Households, inns and gift shops that serve wine and beer at the table in a traditional setting need a lidded flagon. One person fills it, lifts it, opens the lid and pours, all with one hand on the handle. Between pourings the lid keeps out dust and insects; it need not hold liquid. The flagon must look like old pewter and carry the two motifs of its tableware range, a swirled flute and a heart. It is washed by hand, stands on uneven tables and trays, and is never heated. Between uses it is kept shut on a shelf.

We expect to make 1,500 a year. The maker is a general metalware works. It and its regular suppliers offer sand, investment, gravity and pressure casting in copper, aluminium and zinc alloys, as well as pressing, spinning, machining, welding, brazing, soldering, plating and polishing. None of them pours tin alloys.

| Need | Target or limit |
|---|---|
| Drink held while standing, before any enters the spout | at least 0.75 litre, one wine bottle |
| Shelf space, lid shut | 230 mm long, 175 mm wide, 330 mm high |
| Empty mass | at most 2.4 kg |
| Stability, full, lid open or shut | upright on a 20° slope |
| Finger room inside the handle | at least 30 mm over a 75 mm hand width |
| Thumb force to open the lid | at most 10 N |
| Lid opening | at least 80°, to a firm stop that takes 100 N from the thumb |
| Gap round the shut lid | at most 1.5 mm |
| Pouring | one stream, nothing down the outside |
| Metal touching the drink, under any coating | at most 0.1% lead |

The designer's answer:

**What the hand and the table ask for**

The flagon weighs about 2 kg and holds 1.1 litres to the brim, so the hand lifts about 3.1 kg, or 30.5 N. I design the handle for 32 N. The second load is the thumb, pressing with 100 N once the lid is at its stop. The drink itself weighs only 11 N, though under its full depth the wide bottom feels about 14 N.

**Tall and conical, on a wide foot**

A squat jug would stand well, but it spends the shelf length. The handle needs about 82 mm behind the wall and the spout 23 mm in front. Round a 130 mm body that makes about 235 mm, over the 230 mm allowed. A 110 mm body would fit, but 0.75 litre would fill it only about 85 mm deep, which leaves little height for a swirl. I choose a slender cone with a bore of 92 mm at the bottom and 74 mm at the collar. The length is then 204 mm.

Such a body is too narrow to stand alone. Set straight on the table, its drink would be centred about 100 mm up. With 15 mm allowed for the weight of handle and open lid, a 20° slope needs a standing radius of 100 × tan 20° + 15 = 51 mm, and the body has under 50 mm. A flared foot gives 77.6 mm. It also raises the jug, so the centre of mass with the lid open is about 145 mm up, and the tipping angle is atan((77.6 − 15) / 145) = 23°.

**Metal that takes flutes, solder and a pewter colour**

A tin alloy would suit everything here except perhaps the handle, which could bend under the thumb at the stop, and nobody in our supply pours it. Aluminium and zinc die alloys take soft solder badly. Brass casts well in metal dies, turns cleanly and soft solders. After soldering, the pieces are polished and given 25 µm of tin, which covers the seams and gives the grey-white colour.

The common die-casting brass, CC754S, will not do. It contains at least 0.5% lead, five times the limit, and tin is only a coat that wears. All the castings are therefore in a low-lead silicon brass, C87850, with at most 0.09%, from our present copper foundries. It takes soft solder less readily, so the joints must be tried first.

**A body that can leave its core**

A body spun from sheet would be lighter. But flutes that twist through 104° would lock it on a plain mandrel, and thin sheet has no depth for handle recesses. Casting gives both. At 1,500 a year, permanent gravity dies are worth making, while pressure dies are hard to justify.

The ten flutes are at most 1.7 mm deep, shallow enough for four die segments to draw outward. The bore is widest at the bottom, so the core can only leave downward and the bottom must be a separate piece. The bore is turned, leaving about 1.5 mm at the flute roots and 1.9 to 2.4 mm round most of the collar. Much of the cast metal goes back to the furnace as chips.

**Closing the bottom without trusting one seam alone**

A flat disc soldered into the bore could drop if its seam were heated again. Instead the bottom is a dish of 0.8 mm C260 brass, spun with its flange up. It is trapped between a shoulder in the body and a curved cradle in the foot, with about 0.1 mm of room above and below. The foot itself is held by solder only, in a socket 6 mm deep. The straight flange gives the solder a lap of nearly 4 mm. The inner corner has a 3 mm radius for washing.

The foot is a gravity casting with a turned socket, ledge and cradle. The body stands on the ledge, so its weight does not rest on the dish. The seam can be seen and touched up from below.

**Spout and heart**

The pouring opening is a V in the collar, 25 mm wide at the rim, with its lowest point 25 mm down. The spout's trough meets its edges flush, narrows the stream, and ends in a lip about 1.5 mm thick. The spout is cast face down and fed through the land at its back, which is then milled to fit lip and collar.

The spout stops 0.4 mm below the rim, so the lid seats on the lip alone. The heart motif becomes the spout's cover, with the same 33° flanks and rounded point. Its underside is 0.5 mm above the rim, which leaves 0.9 mm over the spout. It is cast separately because the lid is turned, and a heart cannot be.

**Lid, hinge and thumb**

The lid is a stepped dome with walls of about 1.5 mm. A short cone below it centres it in the mouth with less than 0.2 mm of radial clearance. Gravity shuts it from any angle short of upright; there is no spring or latch.

A hinge lug on the lip would add a piece and a seam. The handle is already there, so its head carries the two fixed knuckles. The pin lies 63 mm behind the jug's axis and 9 mm above the rim. The thumbpiece is soldered to the lid and carries the middle knuckle. Its scroll is centred 33.5 mm above and 14 mm behind the pin. The lid's moment is estimated at 0.12 Nm, so the thumb needs 120 / 33.5 = 3.6 N drawing back, or 120 / 14 = 8.6 N pressing straight down. At 95° the scroll lands on the handle's shoulder, which takes the thumb's push directly.

The 3.9 mm pin runs in a 4 mm bore. It is turned from C260 rod with a shoulder and a 2.4 mm end. Only that end is peened, against the far cheek, so the hinge is not squeezed tight.

**Handle**

The handle is an ear-shaped strap of oval section, about 21 × 8.5 mm at its broadest. It is cast in a die parted on its middle plane, then milled and drilled. Two 22 × 16 mm pads sit in flat recesses 138 mm apart. The jug's weight hangs about 43 mm in front of them, so lifting pulls the upper pad with about 32 × 43 / 138 = 10 N. The thumb at the stop pulls it with 100 × 52 / 138 = 38 N, or 0.13 MPa on average over its 297 mm².

The strap bends hardest near the upper pad, where its section modulus is about 78 mm³. With no help from the lower end, the thumb at the stop gives 100 × 52 / 78 = 67 MPa. Lifting bends the strap by at most 32 × 112 Nmm, which at that section would be 46 MPa. The brass yields at about 150 MPa. Without the lower end's help, the thumb also bends the upper pad's solder, whose section modulus is about 855 mm³: 100 × 56.5 / 855 = 6.6 MPa at its edge.

**Order of assembly**

No finished parts are bought, only sheet, rod, casting metal and lead-free tin-silver solder. Soft solder keeps the heat low for finish-turned walls.

1. Lay the bottom in the foot, lower the body over it, and solder all three in one heat.
2. Solder the spout, held by a wedge through trough and opening, and then the handle.
3. Solder the heart to the lid aside, seat the lid, and clamp the heart over the spout.
4. Mesh the thumbpiece on a slip pin and solder it to the seated lid, which takes up casting scatter.
5. Separate lid and jug, wash, test for leaks, polish and tin, with the hinge masked.
6. Fit and peen the hinge pin.

**Check against the brief**

- **Drink held:** met. Below the opening there is 186 mm of depth at a mean diameter of 82.4 mm, or 0.99 litre.
- **Shelf space:** met, at 204 × 157 × 298 mm.
- **Empty mass:** met, at about 2 kg.
- **Stability:** met by calculation, at 23° with the lid open.
- **Finger room:** met, with 40 mm at the little finger.
- **Thumb force:** 3.6 to 8.6 N by estimate; to be tested. Opening with the hand on the handle is not shown: the shut scroll is 120 mm from the middle of the fist. The thumb's reach must be tried, and the scroll lowered if it falls short.
- **Lid opening and stop:** the angle is met, at 95°. The strap takes the 100 N by calculation, at 67 MPa; the upper pad's solder must be proved under that load before release.
- **Gap:** met, 0.9 mm at the spout and metal to metal at the rim.
- **Pouring:** to be tested.
- **Lead:** met in the brass, with at most 0.09% in the castings and 0.07% in the C260 bottom. The solder touches the drink too, and must be ordered to the 0.1% limit. The soldered joints in the silicon brass are still to be tried.
- **Look:** swirl and heart are both there; whether polished tin passes for old pewter must be judged on a sample.

I accept some other weak points. The full jug puts about 3.4 Nm on the wrist, because the handle stands well out. The lid falls shut in pouring unless the thumb holds it. Lid and jug are fitted as a pair and cannot be swapped. The heart and thumbpiece have no locating pegs, so their position depends on the clamp and the slip pin.

design.py (build123d, millimetres) builds the pieces and their assembly, and ends with product, the parts list, where each made piece names the folder of its shop programs. Its other words: bodies: what moves as one, the first standing still; joins: how the copies of a body hold; joints: a tree, each at 0 in the pose drawn; holds_by: the pair that keeps a setting, or hand, or load; stops: copies that meet at the end of a range; order: each copy with the way it comes from, and how far; show: about six seconds of the product at work; set: formed after fitting; carries: the load of its use; yearly: how many are made in a year; spec: the ratings, loads, sizes and flows of such a product.

FILE: design.py
"""Lidded flagon with a swirl-fluted body: gravity die cast, turned, and soldered together."""
import functools
import math

from build123d import *


CAST, WROUGHT = "brass C87850", "brass C260"
PEWTER = "#8f948d tin"
SEAM = 0.1  # room for solder between machined faces; the tin goes on after soldering
CAST_ROOM = 0.3  # the same, beside a face that stays as cast
DRAFT, EDGE_BREAK, SECTIONS = 2, 0.3, 25


def crown(radius, edge, top):
    """Edge, middle and top of a spherical cap's profile."""
    ball = (radius ** 2 + (top - edge) ** 2) / (2 * (top - edge))
    return [(radius, edge), (radius / 2, top - ball + math.sqrt(ball ** 2 - radius ** 2 / 4)), (0, top)]


# Foot: points are (radius, height from the table); three in a list make an arc
FOOT_R, FOOT_H, BEAD_H = 78.5, 49, 3
BEAD = [(77.6, 0), (FOOT_R, BEAD_H / 2), (77.6, BEAD_H)]
BAND = [BEAD[-1], (74.7, 13), (67.6, 20.5)]
STEP = [(67, 22), (66, 22.4)]
SWEEP = [STEP[-1], (55, 33), (49.8, FOOT_H)]
BAND_INSIDE = [(76.3, 0), (73.2, 12.4), (66.2, 19.6)]
SWEEP_INSIDE = [BAND_INSIDE[-1], (55, 30.3), (50.2, 39.6)]
SOCKET_R, SOCKET_H, LEDGE_R, LEDGE_FILLET = 48.1, 6, 45.5, 2  # the body stands on the ledge, whose inner edge cradles the bottom
LEDGE_Z = FOOT_H - SOCKET_H

# Body: from here on, heights count from the rim
RIM_Z, RIM_R, LIP_H, COLLAR_H = 251, 42.5, 9, 37
BODY_H = RIM_Z - FOOT_H
END_Z = LEDGE_Z - RIM_Z
SPIGOT_R = SOCKET_R - SEAM
LIP = [(39.4, -LIP_H), (41.5, -4.5), (RIM_R, -EDGE_BREAK)]
COLLAR = [(39.3, 1 - COLLAR_H), (39.5, -27), (39, -LIP_H - 0.5)]
NECK_R = 38.6  # the groove under the collar
FLUTES, TWIST, FIRST_CREASE = 10, 104, 6  # degrees; the crease is counted from the front, at the foot
FLUTE_ROWS = [(49.6, 1.2), (48.3, 1.6), (47.2, 1.7), (46.2, 1.7), (45.3, 1.7), (44.5, 1.7),
              (43.8, 1.7), (43.1, 1.7), (42.4, 1.7), (41.7, 1.7), (41, 1.7), (39.9, 1.1)]  # crest radius, depth; evenly spaced
BORE = [(45.9, -204), (45.2, -187), (44, -172), (42, -142), (37.1, -COLLAR_H), (37.1, -LIP_H), (40.6, 0)]  # from the shoulder over the bottom
NOTCH_W, NOTCH_APEX, NOTCH_R = 25, 32, 4  # pouring opening
PAD_W, PAD_L = 16, 22  # the handle's pads
SEATS = [(38.6, -22), (47, -160)]  # (y, z) of the flat recesses that take them: in the collar, and in a boss on the flutes
BOSS_RIM, BOSS_H, BOSS_SLOPE = 1, 1.1, 45  # round the lower recess

# Bottom: a dish, flange up and flush with the bore, shut in between the body's shoulder and the foot's cradle
BOTTOM_T, BOTTOM_COVE = 0.8, 3
BOTTOM_R = BORE[0][0] + BOTTOM_T
BOTTOM_Z = LEDGE_Z - BOTTOM_COVE - BOTTOM_T
BOTTOM_H = RIM_Z + BORE[0][1] - SEAM - BOTTOM_Z
RECESS_R, CRADLE_R = BOTTOM_R + SEAM, BOTTOM_COVE + BOTTOM_T + SEAM
CRADLE = [(RECESS_R - inset, LEDGE_Z - math.sqrt(inset * (2 * CRADLE_R - inset))) for inset in (0, (RECESS_R - LEDGE_R) / 2, RECESS_R - LEDGE_R)]

# Spout: a three-sided pyramid, point down, whose front edge is rounded into the nose
BEAK_APEX, BEAK_H, BEAK_ANGLE = 67.5, 52, 33
BEAK_BACK, BEAK_BAND, BAND_LEAN, TIP_R = 34, 3.5, 0.7, 2.5
BEAK_DROP = 0.4  # under the rim, so that the lid seats on the lip alone
BEAK_OUTLINE = [(-18, 2), (0, -55.5), (18, 2)]  # its flanks end in a land, not in a feather edge
BEAK_ROWS = [(65, 2.5), (61, 5), (58.3, 6), (55.8, 4.8), (53.2, 1.8), (50.8, 1.2), (48.6, 1), (46.4, 0.8), (44, 0.6)]  # apex, nose radius; evenly spaced
RIBS = [(5.8, 61.4, 3.6, 1.4), (8.1, 59.2, 4.6, 1.5), (10.6, 57.3, 5.4, 1.8), (15.5, 54.4, 5.9, 4), (20, 53.5, 5.4, 1.8)]  # depth, reach, radius, half height
TROUGH = [(64.7, 1), (58.7, 2), (54.5, 2.5), (51, 2.5), (47.5, 2.5), (43, 2.5)]  # apex, radius; evenly spaced from the rim down; it runs out to a thin lip
TROUGH_H = 28

# Lid
LID_R, BRIM_T = 44, 2
RING = [(36, 3.6), (33.2, 8.2), (29, 11.2)]
COVE = [(28.5, 12.2), (22.5, 14), (18, 17.4)]
DOME = crown(15.5, 18.6, 24.5)
COVE_STEP = (17.5, 18.3)
LID_RIM = [(38.2, -2.5), (39.45, -2.5), (40.45, 0)]  # a cone that centres the lid in the mouth
LID_INSIDE = [[(35.6, 1.8), (32.1, 7.2), (27.6, 10.4)], [(27.6, 10.4), (21.8, 12.7), (15.5, 16.8)], crown(15.5, 16.8, 23)]

# Spout cover
HEART_CORNER, HEART_LOBE, HEART_CLEFT = (20.8, -35.5), (10, -30.5), (0, -36.5)
LOBE_CROWN = [(29, 13.3), (36, 10.6), (44, 5.2)]
HEART_CREASE, HEART_TIP, HEART_HALF = 38.5, 65.5, 22
HEART_GAP = 0.5  # its underside stands this far over the rim, clear of the beak
HEART_TOPS = [(4.8, [(7.5, 8), (4, 8.3), (1, 8.5)], 8.6),  # across, at the crease: side, hollow, ridge
              (2.2, [(7.5, 2.4), (2.8, 5.4), (1, 10.6)], 10.9)]  # and at the tip, where the ridge rises to a nose

# Hinge
PIN_Y, PIN_Z = 63, 9
HINGE_BORE, HINGE_SINK, PIN_D, PIN_HEAD = 4, 6, 3.9, 5.8  # in the first cheek and the moving knuckle
RIVET_BORE, RIVET_D, RIVET_HEAD = 2.5, 2.4, 3.6  # in the far cheek: the pin's shoulder bears on it, so peening neither swells the pin nor closes the cheeks
KNUCKLE_R, KNUCKLE_W, KNUCKLE_PLAY, KNUCKLE_ROOM = 5, 7, 0.15, 1.2
SLOT_W = KNUCKLE_W + 2 * KNUCKLE_PLAY
RELIEF_L, RELIEF_R = 19, 3.5  # beside the moving knuckle, for the cheeks
OPEN = 95  # the scroll lies on the handle's shoulder, under the thumb, which holds it there for pouring

# Thumbpiece: (y, z); it leans back toward the hand
THUMB_W, REEDS, REED_DEPTH = 15, 5, 0.9
SCROLL_AT, SCROLL_R = (77, 42.5), 4.5
TANG = [(LID_R + 1, BRIM_T + SEAM), (RING[0][0], BRIM_T + SEAM), (32, 7), (32.5, 9), (52, 10.5)]
THUMB_LOWER = [TANG[-1], (62, 17.5), (63, 27.3)]
THUMB_UPPER = [(64, 29.3), (68.5, 33.5), (69.3, 39)]
THUMB_HEAD = [(70, 40.4), (72.5, 40.7), (73.5, 43.5), (77, 44)]
THUMB_BACK = [(77.5, 39), (68.5, 24), (PIN_Y + KNUCKLE_R, PIN_Z)]

# Handle: (y, z); an ear whose shoulder is close under the rim, and whose grip slants in toward the body
HANDLE_PATH = [(35, -24), (50, -15.5), (70, -11), (92, -15.4), (112, -25), (121, -45), (112, -72), (88, -102), (64, -132), (52.5, -159), (60, -177)]
GRIP = HANDLE_PATH[6]  # the middle of the fist
STRAP = [(13, 8), (16, 7), (21, 8.5), (17.5, 7), (11, 5), (10, 5)]  # width, thickness; evenly spaced from head to tail, broadest in the fist
TAIL_R = 5
PAD_T, PAD_RIM, PAD_BEVEL = 4.5, 1.5, 60
HEAD_FOOT = [(55, -13), (69, -11)]  # where the hinge block meets the strap


@functools.cache
def flutes():
    with BuildPart() as form:
        for i, (radius, depth) in enumerate(FLUTE_ROWS):
            share = i / (len(FLUTE_ROWS) - 1)
            start, pitch = FIRST_CREASE - 90 + TWIST * share, 360 / FLUTES
            with BuildSketch(Plane.XY.offset(share * (BODY_H - COLLAR_H) - BODY_H)):
                with BuildLine():
                    for k in range(FLUTES):
                        ThreePointArc([Vector(r, 0).rotate(Axis.Z, start + pitch * (k + j / 2))
                                       for j, r in enumerate((radius - depth, radius, radius - depth))])
                make_face()
        loft()
    return form.part


def neck(end):
    """Lip and collar as a solid; end is the point at which their profile stops below."""
    with BuildPart() as form:
        with BuildSketch(Plane.YZ):
            with BuildLine():
                Polyline(LIP[-1], (RIM_R - EDGE_BREAK, 0), (0, 0), (0, end[1]), end, COLLAR[0])
                ThreePointArc(COLLAR)
                Line(COLLAR[-1], LIP[0])
                ThreePointArc(LIP)
            make_face()
        revolve(axis=Axis.Z)
    return form.part


def pad(y, z, margin=0):
    """The outline of a handle pad, facing backward."""
    with BuildSketch(Plane((0, y, z), x_dir=(0, 0, 1), z_dir=(0, 1, 0))) as outline:
        SlotOverall(PAD_L + 2 * margin, PAD_W + 2 * margin)
    return outline.sketch


def body_outside():
    with BuildPart() as form:
        add(flutes())
        add(neck((NECK_R, -COLLAR_H)))
        with Locations((0, 0, END_Z)):
            Cylinder(SPIGOT_R, SOCKET_H, align=(Align.CENTER, Align.CENTER, Align.MIN))
        y, z = SEATS[-1]
        extrude(pad(y + BOSS_H, z, CAST_ROOM + BOSS_RIM), -PAD_W / 2, taper=-BOSS_SLOPE)
    return form.part


def notch(y):
    """The outline of the pouring opening, facing forward; it runs on above the rim."""
    with BuildSketch(Plane.XZ.offset(y)) as outline:
        Polygon((-NOTCH_W, NOTCH_APEX), (0, -NOTCH_APEX), (NOTCH_W, NOTCH_APEX), align=None)
        fillet(outline.vertices().sort_by(Axis.Y)[0], NOTCH_R)
    return outline.sketch


def make_body():
    with BuildPart() as body:
        add(body_outside())
        with BuildSketch(Plane.YZ):
            Polygon((0, END_Z), (RECESS_R, END_Z), (RECESS_R, BORE[0][1]), *BORE, (0, 0), align=None)
        revolve(axis=Axis.Z, mode=Mode.SUBTRACT)
        extrude(notch(0), LID_R, dir=(0, -1, 0), mode=Mode.SUBTRACT)
        for y, z in SEATS:
            extrude(pad(y, z, CAST_ROOM), PAD_T, mode=Mode.SUBTRACT)
    return body.part


def foot_hollow():
    """The room under the foot."""
    with BuildPart() as hollow:
        with BuildSketch(Plane.XZ) as section:
            with BuildLine():
                ThreePointArc(BAND_INSIDE)
                ThreePointArc(SWEEP_INSIDE)
                Polyline(SWEEP_INSIDE[-1], (0, SWEEP_INSIDE[-1][1]), (0, 0), BAND_INSIDE[0])
            make_face()
            fillet(section.vertices().group_by(Axis.Y)[-1].sort_by(Axis.X)[-1], LEDGE_FILLET)
        revolve(axis=Axis.Z)
    return hollow.part


def make_foot():
    with BuildPart() as foot:
        with BuildSketch(Plane.XZ):
            with BuildLine():
                ThreePointArc(BEAD)
                ThreePointArc(BAND)
                Polyline(BAND[-1], *STEP)
                ThreePointArc(SWEEP)
                Polyline(SWEEP[-1], (SOCKET_R, FOOT_H), (SOCKET_R, LEDGE_Z), CRADLE[0])
                ThreePointArc(CRADLE)
                Polyline(CRADLE[-1], (LEDGE_R, 0), BEAD[0])
            make_face()
        revolve(axis=Axis.Z)
        add(foot_hollow(), mode=Mode.SUBTRACT)
    return foot.part


def make_bottom():
    with BuildPart() as bottom:
        Cylinder(BOTTOM_R, BOTTOM_H, align=(Align.CENTER, Align.CENTER, Align.MIN))
        fillet(bottom.edges().group_by(Axis.Z)[0], BOTTOM_COVE + BOTTOM_T)
        offset(amount=-BOTTOM_T, openings=bottom.faces().sort_by(Axis.Z)[-1])
    return bottom.part


def eased(rows):
    """Sections for a loft: the share of its length, and the two sizes on a smooth curve through evenly spaced rows."""
    long = 1000  # so long that the sizes hardly add to the curve's length
    curve = Edge.make_spline([(long * i / (len(rows) - 1), *row) for i, row in enumerate(rows)])
    return [(share, *tuple(curve @ share)[1:]) for share in (i / (SECTIONS - 1) for i in range(SECTIONS))]


def vee(depth, apex, radius):
    """A level section of the beak."""
    half = (apex - BEAK_BACK) * math.tan(math.radians(BEAK_ANGLE))
    with BuildSketch() as section:
        Polygon((0, -apex), (half, -BEAK_BACK), (-half, -BEAK_BACK), align=None)
        fillet(section.vertices().sort_by(Axis.Y)[0], radius)
    return Pos(Z=-depth) * section.face()


def spout_wall(room):
    """What the spout sits on: its sealing land is milled to lip and collar, its dry point lies as cast over the flutes."""
    with BuildPart() as wall:
        add(Pos(Y=-room) * neck((COLLAR[0][0], -BEAK_H - 1)))
        add(Pos(0, -CAST_ROOM, CAST_ROOM) * flutes())
    return wall.part


def trough():
    """The room in the beak, flush with the edges of the pouring opening."""
    with BuildPart() as room:
        loft([vee(share * TROUGH_H, *row) for share, *row in eased(TROUGH)])
        extrude(notch(BEAK_BACK), BEAK_APEX - BEAK_BACK, dir=(0, -1, 0), taper=DRAFT, mode=Mode.INTERSECT)
    return room.part


def beak():
    """The spout as a solid."""
    with BuildPart() as form:
        loft([vee(BEAK_BAND + share * (BEAK_H - BEAK_BAND), *row) for share, *row in eased(BEAK_ROWS)])
        loft([vee(BEAK_DROP, BEAK_APEX, TIP_R), vee(BEAK_BAND, BEAK_APEX - BAND_LEAN, TIP_R)])
        for depth, reach, radius, height in RIBS:
            centre = (0, radius - reach, -depth)
            with BuildSketch(Plane(centre, x_dir=(0, 1, 0), z_dir=(1, 0, 0))):
                Ellipse(radius, height)
                split(bisect_by=Plane.YZ)
            revolve(axis=Axis(centre, (0, 0, 1)))
        with BuildSketch(Plane.XZ.offset(BEAK_BACK)):
            Polygon(*BEAK_OUTLINE, align=None)
        extrude(amount=BEAK_APEX - BEAK_BACK, taper=DRAFT, mode=Mode.INTERSECT)
    return form.part


def make_spout():
    with BuildPart() as spout:
        add(beak())
        add(spout_wall(SEAM), mode=Mode.SUBTRACT)
        add(trough(), mode=Mode.SUBTRACT)
    return spout.part


@functools.cache
def lid_outside():
    """The lid as a solid; the cover and the thumbpiece are saddled on it."""
    with BuildPart() as form:
        with BuildSketch(Plane.XZ):
            with BuildLine():
                Polyline(DOME[-1], (0, 0), (LID_R, 0), (LID_R, BRIM_T), RING[0])
                ThreePointArc(RING)
                Line(RING[-1], COVE[0])
                ThreePointArc(COVE)
                Polyline(COVE[-1], COVE_STEP, DOME[0])
                ThreePointArc(DOME)
            make_face()
        revolve(axis=Axis.Z)
    return form.part


def lid_hollow():
    """The room under the lid."""
    with BuildPart() as hollow:
        with BuildSketch(Plane.XZ):
            with BuildLine():
                Polyline(LID_INSIDE[-1][-1], (0, LID_RIM[0][1]), LID_RIM[0], LID_INSIDE[0][0])
                for arc in LID_INSIDE:
                    ThreePointArc(arc)
            make_face()
        revolve(axis=Axis.Z)
    return hollow.part


def make_lid():
    with BuildPart() as lid:
        add(lid_outside())
        chamfer([e for e in lid.edges().filter_by(GeomType.CIRCLE) if math.isclose(e.radius, LID_R)], EDGE_BREAK)
        with BuildSketch(Plane.XZ):
            Polygon((0, LID_RIM[0][1]), *LID_RIM[1:], (0, 0), align=None)
        revolve(axis=Axis.Z)
        add(lid_hollow(), mode=Mode.SUBTRACT)
    return lid.part


def heart():
    """The spout cover, before it is fitted to the lid."""
    with BuildPart() as cover:
        with BuildSketch(Plane.XZ):
            with BuildLine():
                ThreePointArc(LOBE_CROWN)
                Polyline(LOBE_CROWN[-1], (LOBE_CROWN[-1][0], 0), (LOBE_CROWN[0][0], 0), LOBE_CROWN[0])
            make_face()
        revolve(axis=Axis.Z)
        split(bisect_by=Plane.XZ.offset(HEART_CREASE), keep=Keep.BOTTOM)
        for y, (side, hollow, ridge) in zip((HEART_CREASE, HEART_TIP), HEART_TOPS):
            with BuildSketch(Plane.XZ.offset(y)):
                with BuildLine():
                    Polyline((0, 0), (HEART_HALF, 0), (HEART_HALF, side), hollow[0])
                    ThreePointArc(hollow)
                    Line(hollow[-1], (0, ridge))
                    mirror(about=Plane.YZ)
                make_face()
        loft()
        with BuildSketch(Plane.XY.offset(HEART_GAP)) as outline:
            with BuildLine():
                Line((0, -BEAK_APEX), HEART_CORNER)
                ThreePointArc(HEART_CORNER, HEART_LOBE, HEART_CLEFT)
                mirror(about=Plane.YZ)
            make_face()
            fillet(outline.vertices().sort_by(Axis.Y)[0], TIP_R)
            fillet([v for v in outline.vertices() if abs(v.X) > HEART_LOBE[0]], TIP_R)
        extrude(amount=LOBE_CROWN[0][1], dir=(0, 0, 1), taper=DRAFT, mode=Mode.INTERSECT)
    return cover.part


def cover_bed(room):
    """What the cover sits on: its land is milled to the brim, its lobes lie as cast over the ring."""
    with BuildPart() as bed:
        with Locations((0, -CAST_ROOM, CAST_ROOM)):
            add(lid_outside())
            Cylinder(RING[0][0], 2 * LID_R, mode=Mode.INTERSECT)
        add(Pos(0, -room, room) * lid_outside())
    return bed.part


def make_spout_cover():
    with BuildPart() as cover:
        add(heart())
        add(cover_bed(SEAM), mode=Mode.SUBTRACT)
    return cover.part


def thumbpiece_casting():
    under = (PIN_Y, PIN_Z - KNUCKLE_R)
    with BuildPart() as casting:
        with BuildSketch(Plane.YZ):
            with BuildLine():
                Polyline(under, *TANG)
                ThreePointArc(THUMB_LOWER)
                Line(THUMB_LOWER[-1], THUMB_UPPER[0])
                ThreePointArc(THUMB_UPPER)
                Polyline(THUMB_UPPER[-1], *THUMB_HEAD, THUMB_BACK[0])
                ThreePointArc(THUMB_BACK)
                RadiusArc(THUMB_BACK[-1], under, KNUCKLE_R)
            make_face()
        extrude(amount=THUMB_W / 2, both=True)
        with BuildSketch(Plane((0, *SCROLL_AT))):
            with BuildLine():
                half, root = THUMB_W / 2, SCROLL_R - REED_DEPTH
                Polyline((-half, root), (-half, 0), (half, 0), (half, root))
                for k in range(REEDS):
                    ThreePointArc([(THUMB_W * (k + j / 2) / REEDS - half, r) for j, r in enumerate((root, SCROLL_R, root))])
            make_face()
        revolve(axis=Axis((0, *SCROLL_AT), (1, 0, 0)))
    return casting.part


def make_thumbpiece():
    with BuildPart() as thumbpiece:
        add(thumbpiece_casting())
        add(Pos(0, SEAM, SEAM) * lid_outside(), mode=Mode.SUBTRACT)
        with BuildSketch(Plane.XY.offset(PIN_Z + KNUCKLE_R + KNUCKLE_ROOM)):
            with Locations([(side * (KNUCKLE_W + THUMB_W) / 2, PIN_Y) for side in (1, -1)]):
                RectangleRounded(THUMB_W, RELIEF_L, RELIEF_R)
        extrude(amount=-RELIEF_L, mode=Mode.SUBTRACT)
        with Locations(Plane((0, PIN_Y, PIN_Z), z_dir=(1, 0, 0))):
            Hole(HINGE_BORE / 2)
    return thumbpiece.part


def handle_casting():
    path = Spline([(0, y, z) for y, z in HANDLE_PATH])
    with BuildPart() as casting:
        for share, width, thickness in eased(STRAP):
            with BuildSketch(Plane(path @ share, x_dir=(1, 0, 0), z_dir=path % share)):
                Ellipse(width / 2, thickness / 2)
        loft()
        split(bisect_by=Plane.XZ.offset(-SEATS[0][0] - PAD_RIM / 2), keep=Keep.BOTTOM)
        with Locations(path @ 1):
            Sphere(TAIL_R)
        with BuildSketch(Plane.YZ):
            with BuildLine():
                front, back = (PIN_Y - KNUCKLE_R, PIN_Z), (PIN_Y + KNUCKLE_R, PIN_Z)
                Polyline(front, *HEAD_FOOT, back)
                ThreePointArc(back, (PIN_Y, PIN_Z + KNUCKLE_R), front)
            make_face()
        extrude(amount=THUMB_W / 2, both=True, taper=DRAFT)
        for y, z in SEATS:
            extrude(pad(y + SEAM, z), PAD_RIM)
            extrude(pad(y + SEAM + PAD_RIM, z), PAD_T - PAD_RIM, taper=PAD_BEVEL)
    return casting.part


def make_handle():
    with BuildPart() as handle:
        add(handle_casting())
        with Locations((0, PIN_Y, PIN_Z)):
            Box(SLOT_W, 4 * KNUCKLE_R, 2 * (KNUCKLE_R + KNUCKLE_ROOM), mode=Mode.SUBTRACT)
        for side, bore, sink in ((1, HINGE_BORE, HINGE_SINK), (-1, RIVET_BORE, RIVET_HEAD)):
            with Locations(Plane((side * THUMB_W / 2, PIN_Y, PIN_Z), z_dir=(side, 0, 0))):
                CounterSinkHole(bore / 2, sink / 2, THUMB_W / 2, counter_sink_angle=90)
    return handle.part


def make_hinge_pin():
    end, shoulder = THUMB_W / 2, -SLOT_W / 2
    with BuildPart() as pin:
        with BuildSketch(Plane.XZ):
            Polygon((0, -end), (RIVET_HEAD / 2, -end), (RIVET_D / 2, (RIVET_HEAD - RIVET_D) / 2 - end), (RIVET_D / 2, shoulder), (PIN_D / 2, shoulder),
                    (PIN_D / 2, end - (PIN_HEAD - PIN_D) / 2), (PIN_HEAD / 2, end), (0, end), align=None)
        revolve(axis=Axis.Z)
    return pin.part


HINGE = (0, PIN_Y, RIM_Z + PIN_Z)

if __name__ == "__main__":
    rim = Location((0, 0, RIM_Z))
    assembly = Compound(children=[
        Location() * make_foot(),  # Foot-1
        Location((0, 0, BOTTOM_Z)) * make_bottom(),  # Bottom-1
        rim * make_body(),  # Body-1
        rim * make_spout(),  # Spout-1
        rim * make_handle(),  # Handle-1
        rim * make_lid(),  # Lid-1
        rim * make_spout_cover(),  # Spout cover-1
        rim * make_thumbpiece(),  # Thumbpiece-1
        Location(HINGE, (0, 90, 0)) * make_hinge_pin(),  # Hinge pin-1
    ])

product = {
    "name": "Pewter lidded flagon",
    "yearly": 1500,
    "pieces": {
        **{name: {"folder": name.lower().replace(" ", "_"), "material": CAST, "finish": PEWTER}
           for name in ("Foot", "Body", "Spout", "Handle", "Lid", "Spout cover", "Thumbpiece")},
        "Bottom": {"folder": "bottom", "material": WROUGHT, "finish": PEWTER},
        "Hinge pin": {"folder": "hinge_pin", "material": WROUGHT, "finish": "brass", "set": True},
    },
    "bodies": {"jug": ["Body-1"], "lid": ["Lid-1", "Spout cover-1", "Thumbpiece-1"]},
    "joins": [  # lead-free tin-silver solder; the seams are dressed, and then polished and tinned with the rest
        ["Bottom-1", "Body-1", "solder"],
        ["Bottom-1", "Foot-1", "solder"],
        ["Body-1", "Foot-1", "solder"],
        ["Spout-1", "Body-1", "solder"],
        ["Handle-1", "Body-1", "solder"],
        ["Spout cover-1", "Lid-1", "solder"],
        ["Thumbpiece-1", "Lid-1", "solder"],
        ["Hinge pin-1", "Handle-1", "stake"],  # its thin end is peened into the far cheek
    ],

    "joints": [{"name": "lid", "type": "hinge", "on": "jug", "moves": "lid", "at": HINGE, "axis": [-1, 0, 0],
                "range": [0, OPEN], "holds_by": "hand"}],

    "stops": [{"joint": "lid", "at": 0, "between": ["Lid-1", "Body-1"]},
              {"joint": "lid", "at": OPEN, "between": ["Thumbpiece-1", "Handle-1"]}],
    "order": [
        {"put": ["Foot-1"]},
        {"put": ["Bottom-1"], "from": [0, 0, 1], "travel": 20},
        {"put": ["Body-1"], "from": [0, 0, 1], "travel": 20},  # the three are soldered in one heat; the seam shows outside and under the ledge
        {"put": ["Spout-1"], "from": [0, -1, 0], "travel": 30},  # held by a wedge that fills both the trough and the opening
        {"put": ["Handle-1"], "from": [0, 1, 0], "travel": 40},  # its pads drop into their recesses
        {"group": "top", "steps": [{"put": ["Lid-1"]}, {"put": ["Spout cover-1"], "from": [0, 0, 1], "travel": 30}]},
        {"put": ["@top"], "from": [0, 0, 1], "travel": 30},  # its cone centres it, and a vee clamp holds the heart over the beak
        {"put": ["Thumbpiece-1"], "from": [0, 0, 1], "travel": 30},  # soldered to the seated lid on a slip pin, which takes up the scatter
        {"put": ["Hinge pin-1"], "from": [1, 0, 0], "travel": 25},  # once jug and lid have been tinned apart
    ],
    "show": [{"move": {"lid": OPEN}, "seconds": 2}, {"move": {"lid": 0}, "seconds": 1.5},
             {"move": {"lid": 50}, "seconds": 1.3}, {"move": {"lid": 0}, "seconds": 1.2}],
    "carries": [{"on": ["Bottom-1"], "newtons": 11}],  # the drink, to the brim
    "spec": {"size": [155, 207, 300],
             "grams": 2000,
             "loads": [{"on": "Handle-1", "newtons": 32, "way": [0, 0, 1], "at": [0, GRIP[0], RIM_Z + GRIP[1]]},  # lifted full
                       {"joint": "lid", "newtons": 100}],  # a thumb's full force against the stops
             "flows": [{"of": "wine", "bar": 0, "in": [0, 0, RIM_Z - COLLAR_H], "out": [0, -62, RIM_Z - 1], "open": {"lid": OPEN}, "bore": 10}]},
}
